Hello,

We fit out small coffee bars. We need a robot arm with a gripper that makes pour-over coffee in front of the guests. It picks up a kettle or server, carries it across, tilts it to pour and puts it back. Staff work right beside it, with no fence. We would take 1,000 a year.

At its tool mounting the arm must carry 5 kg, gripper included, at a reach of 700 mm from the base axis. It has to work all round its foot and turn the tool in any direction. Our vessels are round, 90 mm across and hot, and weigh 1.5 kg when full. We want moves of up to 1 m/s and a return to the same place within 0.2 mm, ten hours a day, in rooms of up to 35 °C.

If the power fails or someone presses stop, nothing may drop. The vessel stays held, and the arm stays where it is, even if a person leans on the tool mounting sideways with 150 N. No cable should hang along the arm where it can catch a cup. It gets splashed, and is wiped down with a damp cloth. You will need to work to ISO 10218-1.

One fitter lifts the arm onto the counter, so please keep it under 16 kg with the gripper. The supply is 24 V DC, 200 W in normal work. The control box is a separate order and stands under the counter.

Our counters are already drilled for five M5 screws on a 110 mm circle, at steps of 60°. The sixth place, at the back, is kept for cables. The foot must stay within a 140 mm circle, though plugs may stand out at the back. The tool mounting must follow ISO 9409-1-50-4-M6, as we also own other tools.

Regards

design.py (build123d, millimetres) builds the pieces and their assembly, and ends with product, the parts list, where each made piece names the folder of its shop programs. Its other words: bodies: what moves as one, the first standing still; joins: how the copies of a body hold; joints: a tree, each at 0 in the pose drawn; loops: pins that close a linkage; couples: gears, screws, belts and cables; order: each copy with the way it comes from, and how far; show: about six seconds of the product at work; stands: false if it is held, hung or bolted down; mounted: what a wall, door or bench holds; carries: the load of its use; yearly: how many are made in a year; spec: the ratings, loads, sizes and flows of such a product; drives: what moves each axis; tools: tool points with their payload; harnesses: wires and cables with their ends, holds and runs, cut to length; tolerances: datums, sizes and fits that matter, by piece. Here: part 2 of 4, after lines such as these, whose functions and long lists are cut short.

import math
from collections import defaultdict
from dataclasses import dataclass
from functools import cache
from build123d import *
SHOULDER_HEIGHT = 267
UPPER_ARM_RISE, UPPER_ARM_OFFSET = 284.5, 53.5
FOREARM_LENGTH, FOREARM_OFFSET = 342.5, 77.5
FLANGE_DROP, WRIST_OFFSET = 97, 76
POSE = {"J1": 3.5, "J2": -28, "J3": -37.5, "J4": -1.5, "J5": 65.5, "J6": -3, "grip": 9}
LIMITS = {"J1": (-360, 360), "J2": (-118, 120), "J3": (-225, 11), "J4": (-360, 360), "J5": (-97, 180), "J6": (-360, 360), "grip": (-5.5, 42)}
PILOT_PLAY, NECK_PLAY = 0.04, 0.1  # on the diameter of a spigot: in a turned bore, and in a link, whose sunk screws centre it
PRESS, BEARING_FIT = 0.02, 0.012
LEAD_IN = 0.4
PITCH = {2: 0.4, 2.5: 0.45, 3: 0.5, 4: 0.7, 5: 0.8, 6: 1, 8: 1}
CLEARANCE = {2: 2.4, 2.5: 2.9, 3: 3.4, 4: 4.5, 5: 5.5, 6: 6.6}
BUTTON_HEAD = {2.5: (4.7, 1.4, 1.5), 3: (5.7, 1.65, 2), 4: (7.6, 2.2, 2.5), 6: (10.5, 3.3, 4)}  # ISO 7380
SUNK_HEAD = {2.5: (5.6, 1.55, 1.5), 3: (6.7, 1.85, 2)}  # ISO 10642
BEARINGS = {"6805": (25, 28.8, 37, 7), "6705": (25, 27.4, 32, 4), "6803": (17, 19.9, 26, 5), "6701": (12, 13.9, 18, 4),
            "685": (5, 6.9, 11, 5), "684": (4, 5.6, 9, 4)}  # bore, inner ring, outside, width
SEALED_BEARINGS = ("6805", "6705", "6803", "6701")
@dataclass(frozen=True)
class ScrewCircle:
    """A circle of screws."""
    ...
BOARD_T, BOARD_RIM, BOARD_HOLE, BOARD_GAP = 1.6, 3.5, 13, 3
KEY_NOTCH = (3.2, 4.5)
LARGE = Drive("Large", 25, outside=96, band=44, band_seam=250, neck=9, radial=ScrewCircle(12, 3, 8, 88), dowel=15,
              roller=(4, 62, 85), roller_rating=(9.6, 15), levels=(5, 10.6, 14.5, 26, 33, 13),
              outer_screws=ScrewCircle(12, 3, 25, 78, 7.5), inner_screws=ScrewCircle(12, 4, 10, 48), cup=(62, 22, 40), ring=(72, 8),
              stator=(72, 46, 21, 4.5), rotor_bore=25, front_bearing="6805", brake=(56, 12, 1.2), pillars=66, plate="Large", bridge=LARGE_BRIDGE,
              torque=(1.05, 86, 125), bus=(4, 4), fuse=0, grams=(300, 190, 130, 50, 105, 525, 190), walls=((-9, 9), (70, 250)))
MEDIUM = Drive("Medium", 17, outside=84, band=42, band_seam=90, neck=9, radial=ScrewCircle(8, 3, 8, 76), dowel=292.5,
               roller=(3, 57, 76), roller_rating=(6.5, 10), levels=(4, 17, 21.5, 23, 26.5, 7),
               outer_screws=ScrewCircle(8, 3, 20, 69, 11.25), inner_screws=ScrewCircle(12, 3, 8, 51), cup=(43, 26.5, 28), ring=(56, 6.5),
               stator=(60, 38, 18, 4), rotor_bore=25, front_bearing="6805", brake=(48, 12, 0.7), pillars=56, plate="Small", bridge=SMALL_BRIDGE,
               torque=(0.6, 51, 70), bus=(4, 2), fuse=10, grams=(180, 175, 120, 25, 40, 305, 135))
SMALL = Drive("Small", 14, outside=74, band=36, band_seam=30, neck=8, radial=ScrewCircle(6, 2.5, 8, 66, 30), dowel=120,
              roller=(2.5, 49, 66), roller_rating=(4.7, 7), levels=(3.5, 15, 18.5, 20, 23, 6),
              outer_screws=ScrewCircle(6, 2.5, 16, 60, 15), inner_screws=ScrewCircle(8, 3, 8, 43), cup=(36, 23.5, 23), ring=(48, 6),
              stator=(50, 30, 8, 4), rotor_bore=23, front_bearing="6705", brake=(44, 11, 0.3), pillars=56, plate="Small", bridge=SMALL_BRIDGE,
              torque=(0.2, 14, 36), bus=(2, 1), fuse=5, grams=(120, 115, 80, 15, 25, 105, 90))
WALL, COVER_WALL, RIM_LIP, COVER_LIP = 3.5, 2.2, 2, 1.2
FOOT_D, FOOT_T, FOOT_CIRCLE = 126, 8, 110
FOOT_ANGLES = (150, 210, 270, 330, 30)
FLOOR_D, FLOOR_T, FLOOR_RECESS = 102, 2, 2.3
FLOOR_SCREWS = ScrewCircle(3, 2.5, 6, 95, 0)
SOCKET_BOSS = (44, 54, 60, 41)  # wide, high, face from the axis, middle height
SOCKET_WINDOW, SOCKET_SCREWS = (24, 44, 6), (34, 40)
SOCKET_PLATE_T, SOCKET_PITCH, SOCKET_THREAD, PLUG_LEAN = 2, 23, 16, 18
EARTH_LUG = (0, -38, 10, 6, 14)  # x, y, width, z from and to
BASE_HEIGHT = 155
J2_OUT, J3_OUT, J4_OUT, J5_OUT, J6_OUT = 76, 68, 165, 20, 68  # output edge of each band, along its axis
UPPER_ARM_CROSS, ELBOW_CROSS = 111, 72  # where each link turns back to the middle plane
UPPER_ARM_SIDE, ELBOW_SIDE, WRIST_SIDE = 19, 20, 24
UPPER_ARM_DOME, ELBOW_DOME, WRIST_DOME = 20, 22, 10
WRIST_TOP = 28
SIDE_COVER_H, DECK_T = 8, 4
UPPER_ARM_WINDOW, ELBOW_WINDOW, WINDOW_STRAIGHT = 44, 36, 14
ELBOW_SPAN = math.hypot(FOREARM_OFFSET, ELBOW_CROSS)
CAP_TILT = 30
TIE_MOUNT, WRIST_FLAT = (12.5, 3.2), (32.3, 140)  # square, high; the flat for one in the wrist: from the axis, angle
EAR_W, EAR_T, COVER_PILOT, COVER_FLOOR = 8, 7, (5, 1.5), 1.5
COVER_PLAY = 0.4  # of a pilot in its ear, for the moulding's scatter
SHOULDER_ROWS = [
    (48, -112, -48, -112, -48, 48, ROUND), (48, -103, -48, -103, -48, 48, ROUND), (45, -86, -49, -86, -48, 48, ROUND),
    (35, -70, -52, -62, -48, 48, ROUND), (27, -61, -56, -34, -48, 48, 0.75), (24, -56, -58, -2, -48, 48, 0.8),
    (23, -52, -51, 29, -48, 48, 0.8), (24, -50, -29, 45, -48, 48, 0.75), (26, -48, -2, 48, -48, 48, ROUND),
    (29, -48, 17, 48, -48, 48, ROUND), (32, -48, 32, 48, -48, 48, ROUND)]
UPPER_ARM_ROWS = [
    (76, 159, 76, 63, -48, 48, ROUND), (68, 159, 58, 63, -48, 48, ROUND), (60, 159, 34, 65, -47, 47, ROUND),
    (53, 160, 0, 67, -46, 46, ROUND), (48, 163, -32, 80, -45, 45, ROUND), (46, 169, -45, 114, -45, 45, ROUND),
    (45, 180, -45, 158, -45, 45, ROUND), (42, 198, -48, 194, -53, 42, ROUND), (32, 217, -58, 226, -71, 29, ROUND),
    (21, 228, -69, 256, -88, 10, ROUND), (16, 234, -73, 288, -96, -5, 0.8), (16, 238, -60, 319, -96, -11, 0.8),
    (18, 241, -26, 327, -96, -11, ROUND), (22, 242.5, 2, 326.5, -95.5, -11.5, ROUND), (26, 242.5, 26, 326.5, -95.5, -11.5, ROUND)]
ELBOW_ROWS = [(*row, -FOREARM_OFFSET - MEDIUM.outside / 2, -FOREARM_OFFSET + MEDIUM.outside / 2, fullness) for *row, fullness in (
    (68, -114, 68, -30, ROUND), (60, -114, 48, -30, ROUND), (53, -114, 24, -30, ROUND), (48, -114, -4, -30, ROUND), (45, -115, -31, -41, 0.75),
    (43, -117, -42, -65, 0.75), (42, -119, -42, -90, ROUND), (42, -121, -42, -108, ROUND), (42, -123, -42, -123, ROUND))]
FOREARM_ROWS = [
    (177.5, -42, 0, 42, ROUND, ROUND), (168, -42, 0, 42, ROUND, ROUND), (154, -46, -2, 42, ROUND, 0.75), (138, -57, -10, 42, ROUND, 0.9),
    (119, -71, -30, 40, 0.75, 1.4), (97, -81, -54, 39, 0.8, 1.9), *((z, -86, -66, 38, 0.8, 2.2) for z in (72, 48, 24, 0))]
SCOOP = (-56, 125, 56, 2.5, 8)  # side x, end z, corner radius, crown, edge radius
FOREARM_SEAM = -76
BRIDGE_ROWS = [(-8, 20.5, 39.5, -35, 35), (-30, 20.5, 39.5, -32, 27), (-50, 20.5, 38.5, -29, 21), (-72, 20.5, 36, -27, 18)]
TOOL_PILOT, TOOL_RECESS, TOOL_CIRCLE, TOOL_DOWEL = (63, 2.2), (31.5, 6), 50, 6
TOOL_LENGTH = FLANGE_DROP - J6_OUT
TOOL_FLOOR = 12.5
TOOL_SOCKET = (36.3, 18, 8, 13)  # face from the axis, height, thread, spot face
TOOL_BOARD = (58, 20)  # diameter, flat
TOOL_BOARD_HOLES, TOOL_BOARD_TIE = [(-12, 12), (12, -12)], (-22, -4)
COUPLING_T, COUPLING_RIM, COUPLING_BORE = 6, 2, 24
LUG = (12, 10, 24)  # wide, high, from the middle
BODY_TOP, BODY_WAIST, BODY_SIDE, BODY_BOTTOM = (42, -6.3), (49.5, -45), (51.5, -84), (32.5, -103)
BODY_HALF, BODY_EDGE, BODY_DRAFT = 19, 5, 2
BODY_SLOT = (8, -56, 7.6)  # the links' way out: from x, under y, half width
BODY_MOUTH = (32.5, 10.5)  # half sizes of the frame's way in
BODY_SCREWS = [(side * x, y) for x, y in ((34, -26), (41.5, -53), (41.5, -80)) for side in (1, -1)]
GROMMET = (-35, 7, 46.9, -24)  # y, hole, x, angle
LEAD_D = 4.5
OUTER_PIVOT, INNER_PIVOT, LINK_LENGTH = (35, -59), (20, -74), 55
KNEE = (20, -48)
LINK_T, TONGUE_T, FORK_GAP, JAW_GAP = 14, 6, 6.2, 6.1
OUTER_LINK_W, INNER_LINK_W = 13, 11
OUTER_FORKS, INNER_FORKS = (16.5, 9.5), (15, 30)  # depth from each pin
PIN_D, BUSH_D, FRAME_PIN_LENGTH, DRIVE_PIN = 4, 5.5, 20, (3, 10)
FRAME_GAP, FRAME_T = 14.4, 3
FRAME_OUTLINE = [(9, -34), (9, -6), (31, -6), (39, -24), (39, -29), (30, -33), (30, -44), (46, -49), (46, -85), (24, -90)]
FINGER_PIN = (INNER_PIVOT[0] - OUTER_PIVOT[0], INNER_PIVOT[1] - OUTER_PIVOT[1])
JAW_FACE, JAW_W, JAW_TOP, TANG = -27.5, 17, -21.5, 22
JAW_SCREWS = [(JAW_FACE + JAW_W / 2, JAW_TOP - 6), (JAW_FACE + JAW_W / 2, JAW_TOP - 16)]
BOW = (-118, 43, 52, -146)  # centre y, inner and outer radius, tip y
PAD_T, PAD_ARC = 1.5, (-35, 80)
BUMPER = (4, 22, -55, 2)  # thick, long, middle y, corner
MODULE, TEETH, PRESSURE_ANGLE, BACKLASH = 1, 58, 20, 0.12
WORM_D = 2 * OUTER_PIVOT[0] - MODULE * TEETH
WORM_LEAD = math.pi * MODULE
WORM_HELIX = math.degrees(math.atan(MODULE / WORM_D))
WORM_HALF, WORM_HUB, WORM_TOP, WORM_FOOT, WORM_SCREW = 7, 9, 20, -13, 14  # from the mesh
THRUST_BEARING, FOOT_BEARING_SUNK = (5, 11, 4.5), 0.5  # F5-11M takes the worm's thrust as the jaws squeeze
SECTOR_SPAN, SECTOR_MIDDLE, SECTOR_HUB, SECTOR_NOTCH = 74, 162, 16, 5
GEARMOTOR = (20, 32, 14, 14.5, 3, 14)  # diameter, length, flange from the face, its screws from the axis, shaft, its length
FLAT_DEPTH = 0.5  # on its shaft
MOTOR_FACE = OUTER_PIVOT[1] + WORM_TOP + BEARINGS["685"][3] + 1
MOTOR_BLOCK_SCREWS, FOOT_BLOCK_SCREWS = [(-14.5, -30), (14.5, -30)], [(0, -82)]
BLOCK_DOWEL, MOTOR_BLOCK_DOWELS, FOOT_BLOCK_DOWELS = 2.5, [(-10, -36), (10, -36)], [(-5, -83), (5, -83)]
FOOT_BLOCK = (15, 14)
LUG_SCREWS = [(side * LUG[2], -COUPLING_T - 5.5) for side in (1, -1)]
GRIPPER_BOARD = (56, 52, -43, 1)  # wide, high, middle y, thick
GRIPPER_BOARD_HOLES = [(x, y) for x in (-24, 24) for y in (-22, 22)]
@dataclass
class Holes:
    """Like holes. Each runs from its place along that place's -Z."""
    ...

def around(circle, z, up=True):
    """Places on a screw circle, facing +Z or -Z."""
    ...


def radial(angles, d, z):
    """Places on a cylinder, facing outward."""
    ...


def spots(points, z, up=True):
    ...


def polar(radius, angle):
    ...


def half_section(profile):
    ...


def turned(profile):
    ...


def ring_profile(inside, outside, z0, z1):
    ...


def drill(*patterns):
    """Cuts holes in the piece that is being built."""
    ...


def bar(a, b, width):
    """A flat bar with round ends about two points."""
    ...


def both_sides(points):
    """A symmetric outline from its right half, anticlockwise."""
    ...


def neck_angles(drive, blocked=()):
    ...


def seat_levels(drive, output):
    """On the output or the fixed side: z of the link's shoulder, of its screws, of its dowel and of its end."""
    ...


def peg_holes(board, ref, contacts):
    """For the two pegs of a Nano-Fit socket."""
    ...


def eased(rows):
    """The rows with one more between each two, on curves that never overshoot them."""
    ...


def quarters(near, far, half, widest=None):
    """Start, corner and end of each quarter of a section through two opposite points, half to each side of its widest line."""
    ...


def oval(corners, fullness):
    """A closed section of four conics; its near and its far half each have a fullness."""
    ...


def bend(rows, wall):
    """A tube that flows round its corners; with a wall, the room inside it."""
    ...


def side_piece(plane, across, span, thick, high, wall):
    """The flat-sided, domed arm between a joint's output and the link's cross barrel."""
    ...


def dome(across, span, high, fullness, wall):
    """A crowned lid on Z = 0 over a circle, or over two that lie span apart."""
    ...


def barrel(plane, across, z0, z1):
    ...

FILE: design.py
# Where each cartridge sits in the link that holds it, and where the next link begins.
J3_CLOCK = polar(1, -47)
SEATS = {
    "J1": Plane((0, 0, BASE_HEIGHT), (0, 1, 0), (0, 0, -1)),
    "J2": Plane((J2_OUT, 0, 0), (0, 0, -1), (-1, 0, 0)),
    "J3": Plane((J3_OUT, -UPPER_ARM_OFFSET, UPPER_ARM_RISE), (0, *J3_CLOCK), (-1, 0, 0)),
    "J4": Plane((0, -FOREARM_OFFSET, -J4_OUT), (1, 0, 0), (0, 0, 1)),
    "J5": Plane((J5_OUT, 0, 0), (0, 0, 1), (-1, 0, 0)),
    "J6": Plane((0, -WRIST_OFFSET, -J6_OUT), polar(1, 60), (0, 0, 1))}
ORIGINS = {"J1": (0, 0, SHOULDER_HEIGHT), "J2": (0, 0, 0), "J3": (0, -UPPER_ARM_OFFSET, UPPER_ARM_RISE),
           "J4": (0, -FOREARM_OFFSET, -FOREARM_LENGTH), "J5": (0, 0, 0), "J6": (0, -WRIST_OFFSET, -FLANGE_DROP)}
DRIVES = {"J1": LARGE, "J2": LARGE, "J3": MEDIUM, "J4": MEDIUM, "J5": SMALL, "J6": SMALL}
UPPER_ARM_PLANE = Plane((J2_OUT, 0, 0), (0, 0, 1), (1, 0, 0))
ELBOW_PLANE = Plane((J3_OUT, 0, 0), (0, -FOREARM_OFFSET, -ELBOW_CROSS), (1, 0, 0))
WRIST_TIE_PLACE = SEATS["J5"].location * Rot(Z=WRIST_FLAT[1]) * Plane((WRIST_FLAT[0], 0, -WRIST_SIDE / 2), (0, 1, 0), (-1, 0, 0)).location
SOCKET_PLANE = Plane((0, SOCKET_BOSS[2], SOCKET_BOSS[3]), (-1, 0, 0), (0, 1, 0))


@cache
def base_skin(wall):
    top, column = BASE_HEIGHT - LARGE.band, LARGE.outside - 2 * wall
    with BuildPart(mode=Mode.PRIVATE) as skin:
        if wall:
            revolve(half_section(ring_profile(0, column, -1, top)), Axis.Z)
            with BuildSketch(SOCKET_PLANE.offset(1)):
                RectangleRounded(*SOCKET_WINDOW)
            extrude(amount=-25)
            x, y, wide, low, high = EARTH_LUG
            extrude(Pos(Z=low) * bar((x, y), (x, y - wide), wide), high - low, dir=(0, 0, 1), mode=Mode.SUBTRACT)
        else:
            revolve(half_section([(0, 0), (FOOT_D, 0), (FOOT_D, FOOT_T - 0.5), (column, FOOT_T), (column, top), (0, top)]), Axis.Z)
            fillet(skin.edges().filter_by(GeomType.CIRCLE).filter_by_position(Axis.Z, 1, FOOT_T), 1.5)
            with BuildSketch(SOCKET_PLANE.offset(-22)):
                RectangleRounded(*SOCKET_BOSS[:2], 8)
            extrude(amount=22, taper=2)
    return skin.solid()


@cache
def shoulder_skin(wall):
    return bend(SHOULDER_ROWS, wall)


@cache
def upper_arm_bend(wall):
    return bend(UPPER_ARM_ROWS, wall)


@cache
def upper_arm_side(wall):
    return side_piece(UPPER_ARM_PLANE, LARGE.outside, UPPER_ARM_CROSS, UPPER_ARM_SIDE, UPPER_ARM_DOME, wall)


@cache
def elbow_side(wall):
    return side_piece(ELBOW_PLANE, MEDIUM.outside, ELBOW_SPAN, ELBOW_SIDE, ELBOW_DOME, wall)


def bent_arm(tube, side, plane, across, span, wall):
    passage = [barrel(plane * Pos(X=span), across - 2 * wall, 0, wall)] if wall else []
    return tube.fuse(side, *passage)


@cache
def upper_arm_skin(wall):
    return bent_arm(upper_arm_bend(wall), upper_arm_side(wall), UPPER_ARM_PLANE, LARGE.outside, UPPER_ARM_CROSS, wall)


@cache
def elbow_skin(wall):
    return bent_arm(bend(ELBOW_ROWS, wall), elbow_side(wall), ELBOW_PLANE, MEDIUM.outside, ELBOW_SPAN, wall)


@cache
def forearm_skin(wall):
    """A tube that swings out to one side, scooped so that the wrist can fold in, with the J5 barrel on its round end."""
    side, end, corner, crown, edge = SCOOP
    sections = []
    for before, (z, left, widest, half, full_left, full_right), after in eased(FOREARM_ROWS):
        left += wall * math.hypot(1, (after[1] - before[1]) / (after[0] - before[0]))
        sections.append(oval(quarters((MEDIUM.outside / 2 - wall, 0, z), (left, 0, z), (0, half - wall, 0), (widest, 0, z)), (full_right, full_left)))
    with BuildPart(mode=Mode.PRIVATE) as skin:
        add(Solid.make_loft(sections))
        for y, grow in ((-60, wall + crown), (0, wall), (60, wall + crown)):
            with BuildSketch(Plane.XZ.offset(y)), Locations((side + 100, end - 100)):
                RectangleRounded(200 + 2 * grow, 200 + 2 * grow, corner + grow)
        loft(mode=Mode.SUBTRACT)
        scoop = [face for face in skin.faces() if abs(face.center().Y) < 1 and face.geom_type != GeomType.PLANE]
        fillet([rim for face in scoop for rim in face.edges() if sum(rim in other.edges() for other in scoop) == 1 and rim.center().Z > 1], edge - wall)
        revolve(skin.faces().sort_by(Axis.Z)[0].split(Plane.XZ, Keep.TOP), Axis.X, 180)
        add(barrel(SEATS["J5"], SMALL.outside - 2 * wall, SMALL.band, J5_OUT - FOREARM_ROWS[-1][2]))
    return skin.solid()


@cache
def wrist_skin(wall):
    across = SMALL.outside - 2 * wall
    bridge = Solid.make_loft([oval(quarters(((x0 + x1) / 2, y, z1 - wall), ((x0 + x1) / 2, y, z0 + wall), ((x1 - x0) / 2 - wall, 0, 0)), (2.5, 2.5))
                              for y, x0, x1, z0, z1 in BRIDGE_ROWS])
    hub, flat = barrel(SEATS["J5"], across, -WRIST_SIDE - wall, 0), WRIST_TIE_PLACE * Pos(-10, -7.5, -2) * Solid.make_box(20, 30, 2)
    return bridge.fuse(hub.cut(flat) if wall else hub, barrel(SEATS["J6"] * Rot(Z=120), across, SMALL.band, J6_OUT + WRIST_TOP + wall))


# ================================================================ covers
def square_lip(solid, plane, length):
    """The solid up to a plane and straight on from there, so that a slanting wall doesn't end in a feather edge."""
    solid = solid.split(plane, Keep.BOTTOM)
    return solid.fuse(Solid.extrude(solid.faces().filter_by(plane).sort_by(plane.location.z_axis)[-1], plane.z_dir * length))


@dataclass(frozen=True, eq=False)
class Cover:
    """A moulded lid. Its plane lies on the link's machined rim, and a pilot under each screw locates it."""
    plane: Plane
    screws: list  # x, y, and the angle at which the ear under it runs to the wall
    crown: tuple = ()  # of a domed lid: across, span, high, fullness
    cut_from: object = None  # the skin that a flush lid is part of
    windows: tuple = ()  # in the deck that it lies on

    def skin(self, wall):
        whole = dome(*self.crown, wall) if self.crown else self.plane.location.inverse() * self.cut_from(wall)
        return whole.split(Plane.XY, Keep.TOP) if wall else square_lip(whole, -Plane.XY.offset(COVER_LIP), COVER_LIP)

    def places(self, z=0):
        return [self.plane.location * Pos(x, y, z) for x, y, _ in self.screws]


def cap_plane(origin):
    x, z = polar(1, 180 - CAP_TILT)
    return Plane(origin, (0, 1, 0), (x, 0, z))


def side_cover(side, crest, span, window):
    screws = [(x, way * (window / 2 + 6), way * 90) for x in (0, span) for way in (1, -1)]
    windows = tuple(bar((x, 0), (x + WINDOW_STRAIGHT, 0), window) for x in (0, span - WINDOW_STRAIGHT))
    return Cover(crest.offset(-SIDE_COVER_H), screws, cut_from=side, windows=windows)


# Screws, and the seams of the caps and of the side pieces' covers
SHOULDER_CAP = Cover(cap_plane((-38, 0, 0)), [(-31, 14, 180), (31, 14, 0)], cut_from=shoulder_skin)
UPPER_ARM_CAP = Cover(cap_plane((-54, -UPPER_ARM_OFFSET, UPPER_ARM_RISE)), [(-22, 10, 180), (26, 10, 0)], cut_from=upper_arm_bend)
UPPER_ARM_COVER = side_cover(upper_arm_side, UPPER_ARM_PLANE.offset(UPPER_ARM_SIDE + UPPER_ARM_DOME), UPPER_ARM_CROSS, UPPER_ARM_WINDOW)
ELBOW_COVER = side_cover(elbow_side, ELBOW_PLANE.offset(ELBOW_SIDE + ELBOW_DOME), ELBOW_SPAN, ELBOW_WINDOW)
FOREARM_COVER = Cover(Plane((FOREARM_SEAM, 0, 0), (0, 0, 1), (-1, 0, 0)), [(-26, 0, 180), (66, 21, 90), (66, -21, 270)], cut_from=forearm_skin)
WRIST_CAPS = [Cover(plane, [(-31, 0, 180), (31, 0, 0)], (SMALL.outside, 0, WRIST_DOME, 0.8))
              for plane in (Plane((J5_OUT + WRIST_SIDE, 0, 0), (0, 0, 1), (1, 0, 0)), Plane((0, -WRIST_OFFSET, WRIST_TOP), polar(1, 150), (0, 0, 1)))]


def screw_boss(foot, pilot=True):
    """A drafted boss that hangs from a moulding's roof down to foot, and its counterbored hole."""
    d, length = COVER_PILOT
    tip = [(0, foot - length), (d - 0.2, foot - length), (d - 0.1, foot)] if pilot else [(0, foot)]
    seat = foot + COVER_FLOOR
    return (turned([*tip, (EAR_W - 0.4, foot), (EAR_W + 0.8, foot + 30), (0, foot + 30)]),
            turned([(0, tip[0][1]), (2.9, tip[0][1]), (3, seat), (5.2, seat), (6.3, seat + 30), (0, seat + 30)]))


def cover_features(cover):
    boss, hole = screw_boss(0)
    return [[Pos(x, y) * feature for x, y, _ in cover.screws] for feature in (boss, hole)]


def lid(cover):
    bosses, holes = cover_features(cover)
    with BuildPart() as piece:
        add(cover.skin(0))
        add(cover.skin(COVER_WALL).cut(*bosses), mode=Mode.SUBTRACT)
        add([boss.split(Plane.XY, Keep.BOTTOM) for boss in bosses])
        add(holes, mode=Mode.SUBTRACT)
    return piece.part


def make_shoulder_cap():
    return lid(SHOULDER_CAP)


def make_upper_arm_cap():
    return lid(UPPER_ARM_CAP)


def make_upper_arm_cover():
    return lid(UPPER_ARM_COVER)


def make_elbow_cover():
    return lid(ELBOW_COVER)


def make_forearm_cover():
    return lid(FOREARM_COVER)


def make_wrist_cap():
    return lid(WRIST_CAPS[0])


# ================================================================ cast links
@dataclass(frozen=True)
class Neck:
    """The bored end of a link, under a band. Screws are left out where the link itself stands before them."""
    joint: str
    output: bool
    blocked: tuple = ()

    drive = property(lambda s: DRIVES[s.joint])
    place = property(lambda s: Pos(Vector(ORIGINS[s.joint]) * -s.output) * SEATS[s.joint].location)
    levels = property(lambda s: seat_levels(s.drive, s.output))
    mouth = property(lambda s: s.place * Rot(Z=s.drive.dowel) * Pos(Z=s.levels[3]) * Rot(X=0 if s.output else 180))

    def screw_places(self, sunk=0):
        return [self.place * spot for spot in radial(neck_angles(self.drive, self.blocked), self.drive.neck_d - 2 * sunk, self.levels[1])]

    def holes(self):
        d = self.drive.radial.d
        return Holes(self.screw_places(), CLEARANCE[d], 3.2, through=True, sink=SUNK_HEAD[d][0] + 0.2)

    def lead_in(self):
        return self.mouth * turned([(0, 0), (0, -1), (self.drive.seat + 2 * LEAD_IN - 2, -1), (self.drive.seat + 2 * LEAD_IN, 0)])

    def notch(self):
        wide, deep = KEY_NOTCH
        return self.mouth * Pos(self.drive.seat / 2 - 1, -wide / 2, -deep) * Solid.make_box(6, wide, deep + 1)


@dataclass(frozen=True, eq=False)
class Link:
    skin: object
    necks: list
    covers: list

    def outside(self):
        """The skin up to the covers' seams, with the necks."""
        body = self.skin(0)
        for cover in self.covers:
            body = body.split(cover.plane, Keep.BOTTOM) if cover.cut_from else body
        return body.fuse(*(barrel(neck.mouth, neck.drive.neck_d, -neck.drive.neck, 0) for neck in self.necks))

    def room(self, stock=0):
        """What is hollow: the inner skin and the bores, less a collar behind each neck and an ear under each cover screw."""
        ears = [cover.plane.offset(-EAR_T) * Pos(x, y) * Solid.extrude(bar((0, 0), polar(18, angle), EAR_W), (0, 0, EAR_T + 5))
                for cover in self.covers for x, y, angle in cover.screws]
        hollow = self.skin(WALL)
        for cover in self.covers:
            if cover.windows:
                deck = cover.plane.offset(-DECK_T)
                hollow = hollow.split(deck, Keep.BOTTOM).fuse(*(deck * Solid.extrude(window, (0, 0, DECK_T + stock + 1)) for window in cover.windows))
            elif cover.cut_from:
                hollow = square_lip(hollow, cover.plane.offset(-RIM_LIP), RIM_LIP + stock + 1)
        collars, bores = [], []
        for neck in self.necks:
            outside, root = neck.drive.outside - WALL, -neck.drive.neck
            collars.append(neck.mouth * turned([(0, root + 1), (outside, root + 1), (outside, root - 4.5), (neck.drive.seat, root - 2.5), (0, root - 2.5)]))
            bores.append(barrel(neck.mouth, neck.drive.seat - 2 * stock, root - WALL, stock + 1))
        return hollow.cut(*ears, *collars).fuse(*bores)

    def cover_holes(self):
        pilot = (COVER_PILOT[0] + COVER_PLAY, COVER_PILOT[1] + 0.1)
        return [Holes(cover.places(), 2.5, EAR_T, tapped=True, through=True, counterbore=pilot) for cover in self.covers]


BASE = Link(base_skin, [Neck("J1", False)], [])
SHOULDER = Link(shoulder_skin, [Neck("J1", True), Neck("J2", False, (0,))], [SHOULDER_CAP])
UPPER_ARM = Link(upper_arm_skin, [Neck("J2", True, (180,)), Neck("J3", False, (0,))], [UPPER_ARM_COVER, UPPER_ARM_CAP])
ELBOW = Link(elbow_skin, [Neck("J3", True, (90,)), Neck("J4", False)], [ELBOW_COVER])
FOREARM = Link(forearm_skin, [Neck("J4", True), Neck("J5", False)], [FOREARM_COVER])
WRIST = Link(wrist_skin, [Neck("J5", True, (270,)), Neck("J6", False)], WRIST_CAPS)
TOOL_NECK = Neck("J6", True)


def casting(link):
    with BuildPart(mode=Mode.PRIVATE) as piece:
        add(link.outside())
        add(link.room(), mode=Mode.SUBTRACT)
        add([cut for neck in link.necks for cut in (neck.notch(), neck.lead_in())], mode=Mode.SUBTRACT)
        drill(*(neck.holes() for neck in link.necks), *link.cover_holes())
    return piece.part


def socket_plate_spots(z):
    return spots([(i * SOCKET_SCREWS[0] / 2, j * SOCKET_SCREWS[1] / 2) for i in (-1, 1) for j in (-1, 1)], z)


def foot_spots(z):
    return spots([polar(FOOT_CIRCLE / 2, angle) for angle in FOOT_ANGLES], z)


def base_holes():
    return [Holes(foot_spots(FOOT_T), CLEARANCE[5], FOOT_T, through=True, counterbore=(10, 2.5)),
            Holes(around(FLOOR_SCREWS, FLOOR_RECESS, False), 2.5, FOOT_T - FLOOR_RECESS - 1, tapped=True),
            Holes([SOCKET_PLANE.location * spot for spot in socket_plate_spots(0)], 3, 7, tapped=True),
            Holes(spots([EARTH_LUG[:2]], EARTH_LUG[3], False), 4, EARTH_LUG[4] - EARTH_LUG[3], tapped=True, through=True)]


def make_base():
    with BuildPart() as piece:
        add(casting(BASE))
        Cylinder(FLOOR_D / 2 + 0.2, FLOOR_RECESS, align=(Align.CENTER, Align.CENTER, Align.MIN), mode=Mode.SUBTRACT)
        drill(*base_holes())
    return piece.part


def make_shoulder():
    return casting(SHOULDER)


def make_upper_arm():
    return casting(UPPER_ARM)


def make_elbow():
    return casting(ELBOW)


def make_forearm():
    return casting(FOREARM)


def make_wrist():
    return casting(WRIST)


def floor_plate_holes():
    return [Holes(around(FLOOR_SCREWS, 0, False), CLEARANCE[2.5], FLOOR_T, through=True, sink=SUNK_HEAD[2.5][0])]


def make_floor_plate():
    with BuildPart() as piece:
        Cylinder(FLOOR_D / 2, FLOOR_T, align=(Align.CENTER, Align.CENTER, Align.MIN))
        drill(*floor_plate_holes())
    return piece.part


def socket_spots(z):
    return spots([(0, -SOCKET_PITCH / 2), (0, SOCKET_PITCH / 2)], z)


def make_socket_plate():
    with BuildPart() as piece:
        with BuildSketch():
            RectangleRounded(SOCKET_BOSS[0] - 2, SOCKET_BOSS[1] - 2, 7)
        extrude(amount=SOCKET_PLATE_T)
        drill(Holes(socket_plate_spots(SOCKET_PLATE_T), CLEARANCE[3], SOCKET_PLATE_T, through=True),
              Holes(socket_spots(SOCKET_PLATE_T), SOCKET_THREAD + 0.2, SOCKET_PLATE_T, through=True))
    return piece.part


def make_panel_socket(thread, behind, flange, nose, ahead):
    """A round socket; Z = 0 is the panel's face."""
    with BuildPart() as piece:
        revolve(half_section([(0, -behind), (thread, -behind, 0.5), (thread, 0), (flange, 0), (flange, 2, 0.5), (nose, 2), (nose, ahead, 0.5), (0, ahead)]), Axis.Z)
    return piece.part


def make_socket_nut():
    with BuildPart() as piece:
        with BuildSketch():
            RegularPolygon(9.5, 6, major_radius=False)
            Circle(SOCKET_THREAD / 2, mode=Mode.SUBTRACT)
        extrude(amount=-3)
    return piece.part


def make_tie_mount():
    side, high = TIE_MOUNT
    with BuildPart() as piece:
        Box(side, side, 1, align=(Align.CENTER, Align.CENTER, Align.MIN))
        Box(side / 2, 4, high, align=(Align.CENTER, Align.CENTER, Align.MIN))
        with Locations((0, 0, 1)):
            Box(3, side, 1.3, align=(Align.CENTER, Align.CENTER, Align.MIN), mode=Mode.SUBTRACT)
    return piece.part


def make_plug_nut(nose, across, length):
    with BuildPart() as piece:
        revolve(half_section([(nose, 0), (across - 1.5, 0, 0.3), (across - 1.5, 0.08 * length), (across, 0.08 * length, 0.4),
                              (across, 0.3 * length, 0.5), (nose, 0.3 * length)]), Axis.Z)
    return piece.part


def make_angled_plug(nose, across, length, tail):
    """Its nut draws it onto a socket's nose along -Z; the cable leaves along +X."""
    with BuildPart() as piece:
        revolve(half_section([(0, 7), (nose, 7), (nose, 0.3 * length), (across - 2, 0.3 * length), (across - 2, 0.42 * length),
                              (across, 0.42 * length, 0.6), (across, length, 2), (0, length)]), Axis.Z)
        with Locations(Pos(Z=length - across / 2) * Rot(Y=90)):
            Cone(0.4 * across, 0.28 * across, tail, align=(Align.CENTER, Align.CENTER, Align.MIN))
    return piece.part


# ================================================================ tool flange
TOOL_SOCKET_PLACE = Pos(TOOL_SOCKET[0], 0, TOOL_SOCKET[1]) * Rot(Y=90)


def tool_flange_profile():
    top, pilot = TOOL_LENGTH + SMALL.neck, TOOL_PILOT[0] - PRESS
    return [(TOOL_RECESS[0], 0, LEAD_IN), (pilot, 0, LEAD_IN), (pilot, TOOL_PILOT[1]), (SMALL.outside, TOOL_PILOT[1], LEAD_IN), (SMALL.outside, TOOL_LENGTH, LEAD_IN),
            (SMALL.neck_d, TOOL_LENGTH), (SMALL.neck_d, top), (SMALL.seat, top, LEAD_IN), (SMALL.seat, TOOL_FLOOR), (0, TOOL_FLOOR), (0, TOOL_RECESS[1]), TOOL_RECESS]

def tool_flange_holes():
    return [Holes(around(ScrewCircle(4, 6, 10, TOOL_CIRCLE), 0, False), 6, 9, tapped=True),
            Holes(spots([polar(TOOL_CIRCLE / 2, 45)], 0, False), TOOL_DOWEL, 6, reamed=True),
            Holes(spots(TOOL_BOARD_HOLES, TOOL_FLOOR), 2.5, 5, tapped=True),
            Holes([TOOL_SOCKET_PLACE * Pos(Z=0.7)], TOOL_SOCKET[2], 4.5, tapped=True, through=True, counterbore=(TOOL_SOCKET[3], 0.7)), TOOL_NECK.holes()]


def make_tool_flange():
    with BuildPart() as piece:
        revolve(half_section(tool_flange_profile()), Axis.Z)
        add(TOOL_NECK.notch(), mode=Mode.SUBTRACT)
        drill(*tool_flange_holes())
    return piece.part


def tool_board_outline():
    with BuildSketch(mode=Mode.PRIVATE) as outline:
        Circle(TOOL_BOARD[0] / 2)
        with Locations((TOOL_BOARD[1], 0)):
            Rectangle(TOOL_BOARD[0], TOOL_BOARD[0], align=(Align.MIN, Align.CENTER), mode=Mode.SUBTRACT)
        with Locations(TOOL_BOARD_TIE), GridLocations(5, 0, 2, 1):  # for the tie that holds the bus
            SlotOverall(4.2, 2, rotation=90, mode=Mode.SUBTRACT)
    return outline.face()


def make_tool_board():
    with BuildPart() as piece:
        extrude(tool_board_outline(), BOARD_T)
        drill(Holes(spots(TOOL_BOARD_HOLES, BOARD_T), 2.7, BOARD_T, through=True), peg_holes("Tool board", "J1", SMALL.bus[1]))
    return piece.part


# ================================================================ gripper
def coupling_profile():
    return [(COUPLING_BORE, -COUPLING_T), (SMALL.outside, -COUPLING_T), (SMALL.outside, COUPLING_RIM, LEAD_IN), (TOOL_PILOT[0] + NECK_PLAY, COUPLING_RIM, LEAD_IN),
            (TOOL_PILOT[0] + NECK_PLAY, 0), (COUPLING_BORE, 0)]


def coupling_bolts(z):
    return around(ScrewCircle(2, 6, 10, TOOL_CIRCLE, 90), z, False)


def coupling_holes():
    return [Holes(coupling_bolts(-COUPLING_T), CLEARANCE[6], COUPLING_T, through=True, counterbore=(11, BUTTON_HEAD[6][1])),
            Holes(spots([polar(TOOL_CIRCLE / 2, 45)], -COUPLING_T, False), TOOL_DOWEL - PRESS, COUPLING_T, reamed=True, through=True),
            Holes([Plane.XZ.location * spot for spot in spots(LUG_SCREWS, FRAME_GAP / 2)], 3, FRAME_GAP, tapped=True, through=True)]


def make_coupling():
    """Fits ISO 9409-1-50-4-M6 by its pilot, dowel and two of the bolts; two lugs carry the frame plates."""
    with BuildPart() as piece:
        revolve(half_section(coupling_profile()), Axis.Z)
        with BuildSketch(Plane.XY.offset(-COUPLING_T)), Locations((-LUG[2], 0), (LUG[2], 0)):
            RectangleRounded(LUG[0], FRAME_GAP, 1)
        extrude(amount=-LUG[1])
        drill(*coupling_holes())
    return piece.part


PIVOTS = [(side * x, y) for x, y in (OUTER_PIVOT, INNER_PIVOT) for side in (1, -1)]
FRAME_SCREWS = LUG_SCREWS + MOTOR_BLOCK_SCREWS + FOOT_BLOCK_SCREWS
BOARD_SCREWS = [(x, y + GRIPPER_BOARD[2]) for x, y in GRIPPER_BOARD_HOLES]


def frame_plate_holes():
    return [Holes(spots(PIVOTS, FRAME_T), BUSH_D, FRAME_T, reamed=True, through=True),
            Holes(spots(MOTOR_BLOCK_DOWELS + FOOT_BLOCK_DOWELS, FRAME_T), BLOCK_DOWEL + PRESS, FRAME_T, reamed=True, through=True),
            Holes(spots(FRAME_SCREWS, FRAME_T), CLEARANCE[3], FRAME_T, through=True, sink=SUNK_HEAD[3][0]),
            Holes(spots(BODY_SCREWS + BOARD_SCREWS, FRAME_T), 2.5, FRAME_T, tapped=True, through=True)]


def make_frame_plate():
    with BuildPart() as piece:
        with BuildSketch() as outline:
            Polygon(*both_sides(FRAME_OUTLINE), align=None)
            fillet(outline.vertices(), 2)
            with Locations((0, OUTER_PIVOT[1] + 2)):  # the mesh gets its food-grade grease through this window
                RectangleRounded(34, 22, 4, mode=Mode.SUBTRACT)
        extrude(amount=FRAME_T)
        drill(*frame_plate_holes())
    return piece.part


def motor_block_outline():
    post, foot = MOTOR_FACE + GEARMOTOR[2], OUTER_PIVOT[1] + WORM_TOP
    inside, outside = GEARMOTOR[0] / 2 + 1.5, GEARMOTOR[3] + 3.5
    with BuildSketch(mode=Mode.PRIVATE) as outline:
        Polygon(*both_sides([(inside, MOTOR_FACE), (inside, post), (outside, post), (outside, MOTOR_FACE + 0.5), (inside - 1, foot)]), align=None)
        fillet(outline.vertices().filter_by_position(Axis.Y, MOTOR_FACE - 0.1, MOTOR_FACE + 0.1), 3.2)
    return outline.face()


def cross_holes(screws, dowels):
    """A block's dowels place it between the frame plates, and with it the worm in its two meshes."""
    return [Holes(spots(screws, FRAME_GAP / 2), 3, FRAME_GAP, tapped=True, through=True),
            Holes(spots(dowels, FRAME_GAP / 2), BLOCK_DOWEL - PRESS, FRAME_GAP, reamed=True, through=True)]


def motor_block_holes():
    _, _, seat, width = BEARINGS["685"]
    return [*cross_holes(MOTOR_BLOCK_SCREWS, MOTOR_BLOCK_DOWELS),
            Holes([Pos(0, OUTER_PIVOT[1] + WORM_TOP) * Rot(X=90)], seat - 2.5, width + 1, through=True, counterbore=(seat - BEARING_FIT / 2, width)),
            Holes([Pos(side * GEARMOTOR[3], MOTOR_FACE + GEARMOTOR[2]) * Rot(X=-90) for side in (-1, 1)], 2.5, 5, tapped=True)]


def make_motor_block():
    """Carries the gearmotor and the worm's upper bearing."""
    with BuildPart() as piece:
        extrude(motor_block_outline(), FRAME_GAP / 2, both=True)
        drill(*motor_block_holes())
    return piece.part


def foot_block_outline():
    with BuildSketch(mode=Mode.PRIVATE) as outline, Locations((0, OUTER_PIVOT[1] + WORM_FOOT - FOOT_BLOCK[1] / 2)):
        RectangleRounded(*FOOT_BLOCK, 1)
    return outline.face()


def foot_block_holes():
    seat, depth = BEARINGS["684"][2], BEARINGS["684"][3] + FOOT_BEARING_SUNK
    return [*cross_holes(FOOT_BLOCK_SCREWS, FOOT_BLOCK_DOWELS),
            Holes([Pos(0, OUTER_PIVOT[1] + WORM_FOOT) * Rot(X=-90)], seat - 2, depth + 1, counterbore=(seat - BEARING_FIT / 2, depth))]


def make_foot_block():
    with BuildPart() as piece:
        extrude(foot_block_outline(), FRAME_GAP / 2, both=True)
        drill(*foot_block_holes())
    return piece.part


def worm_seats():
    """Diameter, and z from and to, for each of its three bearings. It slides in the lowest, which so takes no thrust."""
    (lower, _, _, lower_w), (upper, _, _, upper_w) = BEARINGS["684"], BEARINGS["685"]
    return [(lower - BEARING_FIT, WORM_FOOT - FOOT_BEARING_SUNK - lower_w, WORM_FOOT), (THRUST_BEARING[0] - BEARING_FIT, WORM_FOOT, WORM_FOOT + THRUST_BEARING[2]),
            (upper + BEARING_FIT / 2, WORM_TOP, WORM_TOP + upper_w)]


def worm_profile(stock=0):
    (lower, foot, _), (thrust, _, collar), (upper, _, top) = ((d + stock, *ends) for d, *ends in worm_seats())
    tip = WORM_D + 2 * MODULE
    return [(0, foot), (lower, foot, 0.3), (lower, WORM_FOOT), (thrust, WORM_FOOT, 0.2), (thrust, collar), (WORM_HUB, collar), (WORM_HUB, -WORM_HALF),
            (tip, 2 - WORM_HALF), (tip, WORM_HALF - 2), (WORM_HUB, WORM_HALF), (WORM_HUB, WORM_TOP - 1), (6.6, WORM_TOP - 1), (6.6, WORM_TOP),
            (upper, WORM_TOP), (upper, top, 0.3), (0, top)]


def worm_holes():
    return [Holes([Pos(Z=WORM_TOP + BEARINGS["685"][3])], GEARMOTOR[4], GEARMOTOR[5], reamed=True),
            Holes(radial([0], WORM_HUB, WORM_SCREW), 3, WORM_HUB / 2 - 0.5, tapped=True, through=True)]


def worm_gap(radius):
    """Width of the thread's groove at a radius."""
    return WORM_LEAD / 2 + (2 * radius - WORM_D) * math.tan(math.radians(PRESSURE_ANGLE))


def make_worm():
    """One start, right-handed; its lead angle of under 5 degrees should keep the grip when the power fails, but a greased mesh may creep."""
    root, tip = WORM_D / 2 - 1.25 * MODULE, WORM_D / 2 + 1.2 * MODULE
    section = Face(Wire.make_polygon([(r, 0, side * worm_gap(r) / 2) for r, side in ((root, -1), (tip, -1), (tip, 1), (root, 1))]))
    groove = Solid.sweep(section, Edge.make_helix(WORM_LEAD, WORM_LEAD, WORM_D / 2), is_frenet=True)
    with BuildPart() as piece:  # the hardened flanks are polished, not ground
        revolve(Rot(Z=90) * half_section(worm_profile()), Axis.Z)
        for turn in range(-3, 3):
            add(Pos(Z=turn * WORM_LEAD) * groove, mode=Mode.SUBTRACT)
        drill(*worm_holes())
    return piece.part


def sector_turn(side):
    """Angle of a sector on its link. The left one is half a tooth further on, as it meets the other side of the worm."""
    tooth = 360 / TEETH
    mesh = 180 - POSE["grip"] + (0 if side > 0 else tooth / 2)
    return mesh + tooth * round((SECTOR_MIDDLE - mesh) / tooth)


KNEE_ANGLE = math.degrees(math.atan2(KNEE[1], KNEE[0]))


def sector_outline(side):
    """The blank: a hub, a tail for the drive pin, and the fan that takes the teeth, notched for the inner link's pin."""
    reach, first_met = math.hypot(*FINGER_PIN), math.degrees(math.atan2(FINGER_PIN[1], FINGER_PIN[0])) - LIMITS["grip"][1] - 1
    tip, middle = MODULE * (TEETH / 2 + 1), SECTOR_MIDDLE - sector_turn(side)
    first, last = (round((middle + half) * TEETH / 360 + 0.5) * 360 / TEETH - 180 / TEETH for half in (-SECTOR_SPAN / 2, SECTOR_SPAN / 2))
    with BuildSketch(mode=Mode.PRIVATE) as outline:
        with BuildLine():
            Polyline(polar(tip, last), (0, 0), polar(tip, first))
            CenterArc((0, 0), tip, first, last - first)
        make_face()
        Circle(SECTOR_HUB / 2)
        add(bar((0, 0), polar(DRIVE_PIN[1], KNEE_ANGLE - sector_turn(side)), 9))
        fillet([corner for corner in outline.vertices() if abs(math.hypot(corner.X, corner.Y) - SECTOR_HUB / 2) < 0.01], 3.2)
        SlotArc(Edge.make_three_point_arc(*(polar(reach, first_met - sector_turn(side) + turn) for turn in (0, 20, 40))), SECTOR_NOTCH, mode=Mode.SUBTRACT)
        fillet(outline.vertices().sort_by_distance(polar(reach, last))[:2], 1.5)
    return outline.face()


def sector_holes(side):
    return [Holes(spots([(0, 0)], TONGUE_T / 2), PIN_D - PRESS, TONGUE_T, reamed=True, through=True),
            Holes(spots([polar(DRIVE_PIN[1], KNEE_ANGLE - sector_turn(side))], TONGUE_T / 2), DRIVE_PIN[0] - PRESS, TONGUE_T, reamed=True, through=True)]


def tooth_gap():
    """The room between two involute teeth, about +X."""
    pitch = MODULE * TEETH / 2
    base = pitch * math.cos(math.radians(PRESSURE_ANGLE))
    unwound = lambda r: math.tan(math.acos(base / r)) - math.acos(base / r)
    half = lambda r: math.degrees((WORM_LEAD / 2 + BACKLASH) / 2 / pitch + unwound(r) - unwound(pitch))
    right, left = ([polar(r, side * half(r)) for r in (pitch - 1.25 * MODULE, pitch, pitch + 1.2 * MODULE)] for side in (-1, 1))
    return Wire([Edge.make_three_point_arc(*right), Edge.make_line(right[2], left[2]), Edge.make_three_point_arc(*left[::-1]), Edge.make_line(left[0], right[0])])


def sector(side):
    twist = math.degrees(TONGUE_T * math.tan(math.radians(WORM_HELIX)) / (MODULE * TEETH / 2))
    gap = Solid.make_loft([Pos(Z=way * TONGUE_T) * Rot(Z=way * twist) * tooth_gap() for way in (-1, 1)], ruled=True)
    with BuildPart() as piece:  # hobbed straight through; the hard worm beds a throat in when the gripper is run in
        extrude(sector_outline(side), TONGUE_T / 2, both=True)
        add([Rot(Z=(k + 0.5) * 360 / TEETH) * gap for k in range(-8, 8)], mode=Mode.SUBTRACT)
        drill(*sector_holes(side))
    return piece.part


def make_right_sector():
    return sector(1)


def make_left_sector():
    return sector(-1)


def fork(pin, toward, depth):
    """The floor of a fork's slot, depth from its pin; the slot opens along the place's +X."""
    way = (Vector(*toward) - Vector(*pin)).normalized()
    return Plane(Vector(*pin) + way * depth, -way, (0, 0, 1)).location


def cut_forks(floors, gap):
    add([floor * Pos(0, -wide / 2, -gap / 2) * Solid.make_box(long, wide, gap) for floor, long, wide in floors], mode=Mode.SUBTRACT)


LINK_END = (0, -LINK_LENGTH)
OUTER_LINK_FORKS = [(fork((0, 0), KNEE, OUTER_FORKS[0]), 26, 20), (fork(LINK_END, (1, -LINK_LENGTH + 1), OUTER_FORKS[1]), 20, 44)]
INNER_LINK_FORKS = [(fork((0, 0), LINK_END, INNER_FORKS[0]), 24, 20), (fork(LINK_END, (0, 0), INNER_FORKS[1]), 38, 20)]
JAW_FORKS = [(fork((JAW_FACE + JAW_W / 2, JAW_TOP), JAW_SCREWS[0], TANG), 24, 24)]


def outer_link_outline():
    with BuildSketch(mode=Mode.PRIVATE) as outline:
        add([bar((0, 0), KNEE, OUTER_LINK_W), bar(KNEE, LINK_END, OUTER_LINK_W)])
        fillet(outline.vertices().sort_by_distance((KNEE[0] / 2, KNEE[1] + 4))[0], 4.5)
    return outline.face()


def outer_link_holes():
    return [Holes(spots([(0, 0), LINK_END], LINK_T / 2), PIN_D - PRESS, LINK_T, reamed=True, through=True),
            Holes(spots([polar(DRIVE_PIN[1], KNEE_ANGLE)], LINK_T / 2), DRIVE_PIN[0] - PRESS, LINK_T, reamed=True, through=True)]


def make_outer_link():
    with BuildPart() as piece:
        extrude(outer_link_outline(), LINK_T / 2, both=True)
        cut_forks(OUTER_LINK_FORKS, FORK_GAP)
        drill(*outer_link_holes())
    return piece.part


def inner_link_outline():
    return bar((0, 0), LINK_END, INNER_LINK_W)


def inner_link_holes():
    return outer_link_holes()[:1]


def make_inner_link():
    with BuildPart() as piece:
        extrude(inner_link_outline(), LINK_T / 2, both=True)
        cut_forks(INNER_LINK_FORKS, FORK_GAP)
        drill(*inner_link_holes())
    return piece.part


def finger_outline():
    inside, outside, end = JAW_FACE, JAW_FACE + JAW_W, JAW_TOP - TANG
    with BuildSketch(mode=Mode.PRIVATE) as outline:
        with BuildLine():
            Polyline(polar(6, 135), (inside + 6, -13), (inside + 6, JAW_TOP), (inside, JAW_TOP), (inside, end), (outside, end), (outside, -19), polar(6, -45))
            CenterArc((0, 0), 6, -45, 180)
        make_face()
        fillet([corner for corner in outline.vertices() if corner.X > inside + 1 and JAW_TOP - 1 < corner.Y < -10], 3.2)
    return outline.face()


def finger_holes():
    return [Holes(spots([(0, 0), FINGER_PIN], TONGUE_T / 2), BUSH_D, TONGUE_T, reamed=True, through=True),
            Holes(spots(JAW_SCREWS, TONGUE_T / 2), CLEARANCE[3], TONGUE_T, through=True)]


def make_finger():
    with BuildPart() as piece:
        extrude(finger_outline(), TONGUE_T / 2, both=True)
        chamfer(piece.edges().filter_by(Plane.XY), LEAD_IN)
        drill(*finger_holes())
    return piece.part


def jaw_outline():
    centre, inner, outer, tip = BOW
    with BuildSketch(mode=Mode.PRIVATE) as outline:
        with Locations((JAW_FACE, centre)):
            Circle(outer)
            Rectangle(JAW_W, JAW_TOP - centre, align=Align.MIN)
            Circle(inner, mode=Mode.SUBTRACT)
        with Locations((JAW_FACE, tip)):
            Rectangle(outer + 1, JAW_TOP - tip, align=Align.MIN, mode=Mode.INTERSECT)
        fillet(outline.vertices().sort_by_distance((JAW_FACE + JAW_W, centre + outer))[0], 4.5)
        fillet(outline.vertices().group_by(Axis.Y)[0], 1.5)
    return outline.face()


def jaw_holes():
    return [Holes(spots(JAW_SCREWS, LINK_T / 2), CLEARANCE[3], LINK_T / 2, sink=SUNK_HEAD[3][0]),
            Holes(spots(JAW_SCREWS, LINK_T / 2), 3, LINK_T, tapped=True, through=True)]


def make_jaw():
    with BuildPart() as piece:
        extrude(jaw_outline(), LINK_T / 2, both=True)
        cut_forks(JAW_FORKS, JAW_GAP)
        drill(*jaw_holes())
    return piece.part


def make_jaw_pad():
    with BuildPart() as piece:
        strip = half_section(ring_profile(2 * (BOW[1] - PAD_T), 2 * BOW[1], 1 - LINK_T / 2, LINK_T / 2 - 1))
        revolve(strip, Axis.Z, PAD_ARC[1] - PAD_ARC[0])
    return piece.part


def make_jaw_bumper():
    with BuildPart() as piece:
        with BuildSketch():
            RectangleRounded(LINK_T - 2, BUMPER[1], BUMPER[3])
        extrude(amount=BUMPER[0])
    return piece.part


@cache
def gripper_skin(wall):
    with BuildPart(mode=Mode.PRIVATE) as skin:
        with BuildSketch() as outline:
            with BuildLine():
                Line((0, BODY_TOP[1]), BODY_TOP)
                ThreePointArc(BODY_TOP, BODY_WAIST, (BODY_SIDE[0] - 0.5, BODY_BOTTOM[1]))
                Line((BODY_SIDE[0] - 0.5, BODY_BOTTOM[1]), (0, BODY_BOTTOM[1]))
                mirror(about=Plane.YZ)
            make_face()
            fillet([corner for corner in outline.vertices().group_by(Axis.Y)[0] if abs(corner.X) > 1], BODY_SIDE[0] - BODY_BOTTOM[0])
            fillet([corner for corner in outline.vertices().group_by(Axis.Y)[-1] if abs(corner.X) > 1], BODY_EDGE + 1)
            if wall:
                offset(amount=-wall)
        extrude(amount=BODY_HALF - wall)
        draft(skin.faces().filter_by(Plane.XY, reverse=True), Plane.XY, BODY_DRAFT)
        fillet(skin.faces().sort_by(Axis.Z)[-1].edges(), BODY_EDGE - wall)
    return skin.solid()


def body_features(side):
    """Bosses inside a half of the gripper's body, and what is cut from it: screw holes, the links' slots and the lead's notch."""
    boss, hole = screw_boss(FRAME_GAP / 2 + FRAME_T, pilot=False)
    x, y, half = BODY_SLOT
    slot = Solid.make_loft([Wire.make_polygon([(x + d, y - d, z), (x + d, y - 60, z), (60, y - 60, z), (60, y - d, z)]) for d, z in ((0, 0), (0.4, half))], ruled=True)
    notch = barrel(Plane((side * GROMMET[2], GROMMET[0], 0), (0, 0, -1), polar(1, side * GROMMET[3])), GROMMET[1], -6, 6)
    top = Solid.extrude(Face(Wire.make_polygon([(x, BODY_TOP[1] + 1, z) for x, z in both_sides([(BODY_MOUTH[0], BODY_MOUTH[1]), (BODY_MOUTH[0] + 0.5, 0)])])), (0, -5, 0))
    return [Pos(*at) * boss for at in BODY_SCREWS], [Pos(*at) * hole for at in BODY_SCREWS], [slot, slot.mirror(Plane.YZ), notch, top]


def body_half(side):
    bosses, holes, notches = body_features(side)
    with BuildPart() as piece:
        add(gripper_skin(0))
        add(gripper_skin(COVER_WALL).cut(*bosses), mode=Mode.SUBTRACT)
        add(holes + notches, mode=Mode.SUBTRACT)
    return piece.part


def make_gripper_front():
    return body_half(1)


def make_gripper_back():
    return body_half(-1)


def make_grommet():
    with BuildPart() as piece:
        revolve(half_section([(LEAD_D, -5.5), (9, -5.5), (9, -4.3), (GROMMET[1], -4.3), (GROMMET[1], 4), (5.5, 9), (LEAD_D, 9)]), Axis.Z)
    return piece.part


def make_gearmotor():
    """Z = 0 is its face; the shaft points along -Z."""
    d, length, flange, screws, shaft, _ = GEARMOTOR
    with BuildPart() as piece:
        revolve(half_section([(shaft + 0.05, 0), (d, 0, 2), (d, length, 0.5), (0, length), (0, 6), (shaft + 0.05, 6)]), Axis.Z)
        extrude(Pos(Z=flange) * bar((-screws, 0), (screws, 0), 6), 2)
        drill(Holes(spots([(-screws, 0), (screws, 0)], flange + 2), CLEARANCE[2.5], 2, through=True))
    return piece.part


def make_gearmotor_shaft():
    d, length = GEARMOTOR[4] - PRESS, GEARMOTOR[5]
    with BuildPart() as piece:
        revolve(half_section([(0, -length), (d, -length, 0.3), (d, 5.9), (0, 5.9)]), Axis.Z)
        with Locations((GEARMOTOR[4] / 2 - FLAT_DEPTH, 0, -4)):
            Box(2, d, length, align=(Align.MIN, Align.CENTER, Align.MAX), mode=Mode.SUBTRACT)
    return piece.part


def gripper_board_outline():
    with BuildSketch(mode=Mode.PRIVATE) as outline:
        RectangleRounded(*GRIPPER_BOARD[:2], 3)
    return outline.face()


def make_gripper_board():
    with BuildPart() as piece:
        extrude(gripper_board_outline(), GRIPPER_BOARD[3])
        drill(Holes(spots(GRIPPER_BOARD_HOLES, GRIPPER_BOARD[3]), 2.7, GRIPPER_BOARD[3], through=True))
    return piece.part


# ================================================================ where each copy goes, and in which order
LINKS = {"J1": ("base", "shoulder"), "J2": ("shoulder", "upper arm"), "J3": ("upper arm", "elbow"),
         "J4": ("elbow", "forearm"), "J5": ("forearm", "wrist"), "J6": ("wrist", "hand")}
FRAMES = {"base": Location()}
for joint, (fixed, moved) in LINKS.items():
    FRAMES[moved] = FRAMES[fixed] * Pos(ORIGINS[joint]) * Rot(*(SEATS[joint].z_dir * -POSE[joint]))
HAND = FRAMES["hand"]
GRIPPER = HAND * Plane.XZ.location
WORM = GRIPPER * Pos(Y=OUTER_PIVOT[1]) * Rot(X=-90)
SOCKETS = [SOCKET_PLANE.location * spot for spot in socket_spots(SOCKET_PLATE_T)]
BASE_PLUG, TOOL_PLUG = (12, 18, 38, 24), (8, 11, 42, 9)  # nose, across, length, tail
BASE_PLUGS = [socket * Pos(Z=2) * Rot(Z=PLUG_LEAN) for socket in SOCKETS]
EARTH_PLACE, RING_TERMINAL_T = base_holes()[-1].places[0], 0.8
TOOL_PLUG_PLACE = HAND * TOOL_SOCKET_PLACE * Pos(Z=2)
GROMMET_PLACE = GRIPPER * Pos(GROMMET[2], GROMMET[0]) * Rot(Z=GROMMET[3]) * Rot(Y=90)
TIE_MOUNTS = {"upper arm": UPPER_ARM_PLANE.location * Pos(UPPER_ARM_CROSS / 2, 0, WALL), "elbow": ELBOW_PLANE.location * Pos(ELBOW_SPAN / 2, 0, WALL),
              "forearm": Plane((SCOOP[0] - WALL, 0, 56), (0, 0, -1), (-1, 0, 0)).location, "wrist": WRIST_TIE_PLACE}
TIE_MOUNT_WAYS = {"upper arm": (-3, 0, 2), "elbow": (-3, 0, 2), "forearm": (0, 0, 1), "wrist": (0, 2, 1)}
WHITE, WHITE_PLASTIC, SILVER, BLACK = "#f4f4f6 paint", "#f4f4f6 plastic", "anodised aluminium", "#151517 anodised aluminium"
UP, DOWN = (0, 0, 1), (0, 0, -1)

PIECES, PLACES, BODIES = {}, defaultdict(list), defaultdict(list, base=[])
ORDER, JOINS, JOINTS, COUPLES, LOOPS, MOTORS = [], [], [], [], [], []


def point(place, *at):
    return [round(v, 3) for v in (place * Pos(*at)).position]


def way(place, *along):
    return [round(v, 6) for v in (place * Pos(*along)).position - place.position]


def made(name, material, finish, **more):
    PIECES[name] = {"folder": name.lower().replace(" ", "_"), "material": material, "finish": finish, **more}
    return name


def bought(name, article, finish=None, grams=None, tapped=None, **more):
    if tapped:
        more["threads"] = more.get("threads", []) + [
            {"male": False, "d": tapped.d, "pitch": PITCH[tapped.d], "from": point(place, 0, 0, 0), "to": point(place, 0, 0, -tapped.depth)} for place in tapped.places]
    PIECES[name] = {key: value for key, value in {"bought": article, "finish": finish, "grams": grams, **more}.items() if value}
    return name


def thread(male, d, pitch, z0, z1):
    return [{"male": male, "d": d, "pitch": pitch, "from": [0, 0, z0], "to": [0, 0, z1]}]


def copy(piece, place, body):
    PLACES[piece].append(place)
    BODIES[body].append(f"{piece}-{len(PLACES[piece])}")
    return BODIES[body][-1]


def step(steps, names, place, side=UP, travel=110):
    steps.append({"put": names, "from": way(place, *side), "travel": travel} if steps else {"put": names})


def put(steps, piece, place, body, side=UP, travel=110, **joins):
    """Adds a copy that comes from one side of its place; press=, glue= and the like name what it is joined to."""
    name = copy(piece, place, body)
    step(steps, [name], place, side, travel)
    JOINS.extend([name, other, how] for how, other in joins.items())
    return name


def put_group(steps, name, group, place, side=UP, travel=110):
    ORDER.append({"group": name, "steps": group})
    step(steps, ["@" + name], place, side, travel)


def put_screws(steps, kind, d, length, places, body, **more):
    standard = {"Cap": "ISO4762", "Button": "ISO7380", "Sunk": "ISO10642", "Set": "ISO4026"}[kind]
    piece, sets = bought(f"{kind} screw M{d}x{length}", f"{standard} M{d}x{length}", **{"finish": "blackened steel", **more}), defaultdict(list)
    for place in places:
        sets[tuple(way(place, *UP))].append(copy(piece, place, body))
    steps.extend({"put": names, "from": list(side), "travel": length + 4} for side, names in sets.items())


def put_circle(steps, screws, place, z, up, body):
    put_screws(steps, "Cap", screws.d, screws.length, [place * spot for spot in around(screws, z, up)], body)


def put_bearing(steps, number, place, housing, fixed, turning, side):
    bore, _, outside, width = BEARINGS[number]
    article = f"thin-section ball bearing {number}-2RS, {bore}x{outside}x{width}" if number in SEALED_BEARINGS else f"BEARING {number}"
    rings = [copy(bought(f"Bearing {number} {ring} ring", article, "steel"), place, body) for ring, body in (("outer", fixed), ("inner", turning))]
    step(steps, rings, place, side)
    if housing:
        JOINS.append([rings[0], housing, "press"])
    return rings[1]


def put_pin(steps, d, length, place, body, into, side=UP):
    return put(steps, bought(f"Pin {d}x{length}", f"ISO2338 {d}x{length}"), place, body, side, length + 2, press=into)


def hinge(name, on, moves, place, axis, limits=None):
    JOINTS.append({"name": name, "type": "hinge", "on": on, "moves": moves, "at": point(place, 0, 0, 0), "axis": way(place, *axis)})
    if limits:
        JOINTS[-1]["range"] = [end - POSE[limits] for end in LIMITS[limits]]


def seat_of(joint):
    return FRAMES[LINKS[joint][0]] * SEATS[joint].location


def output_of(joint):
    return seat_of(joint) * Rot(Z=-POSE[joint])
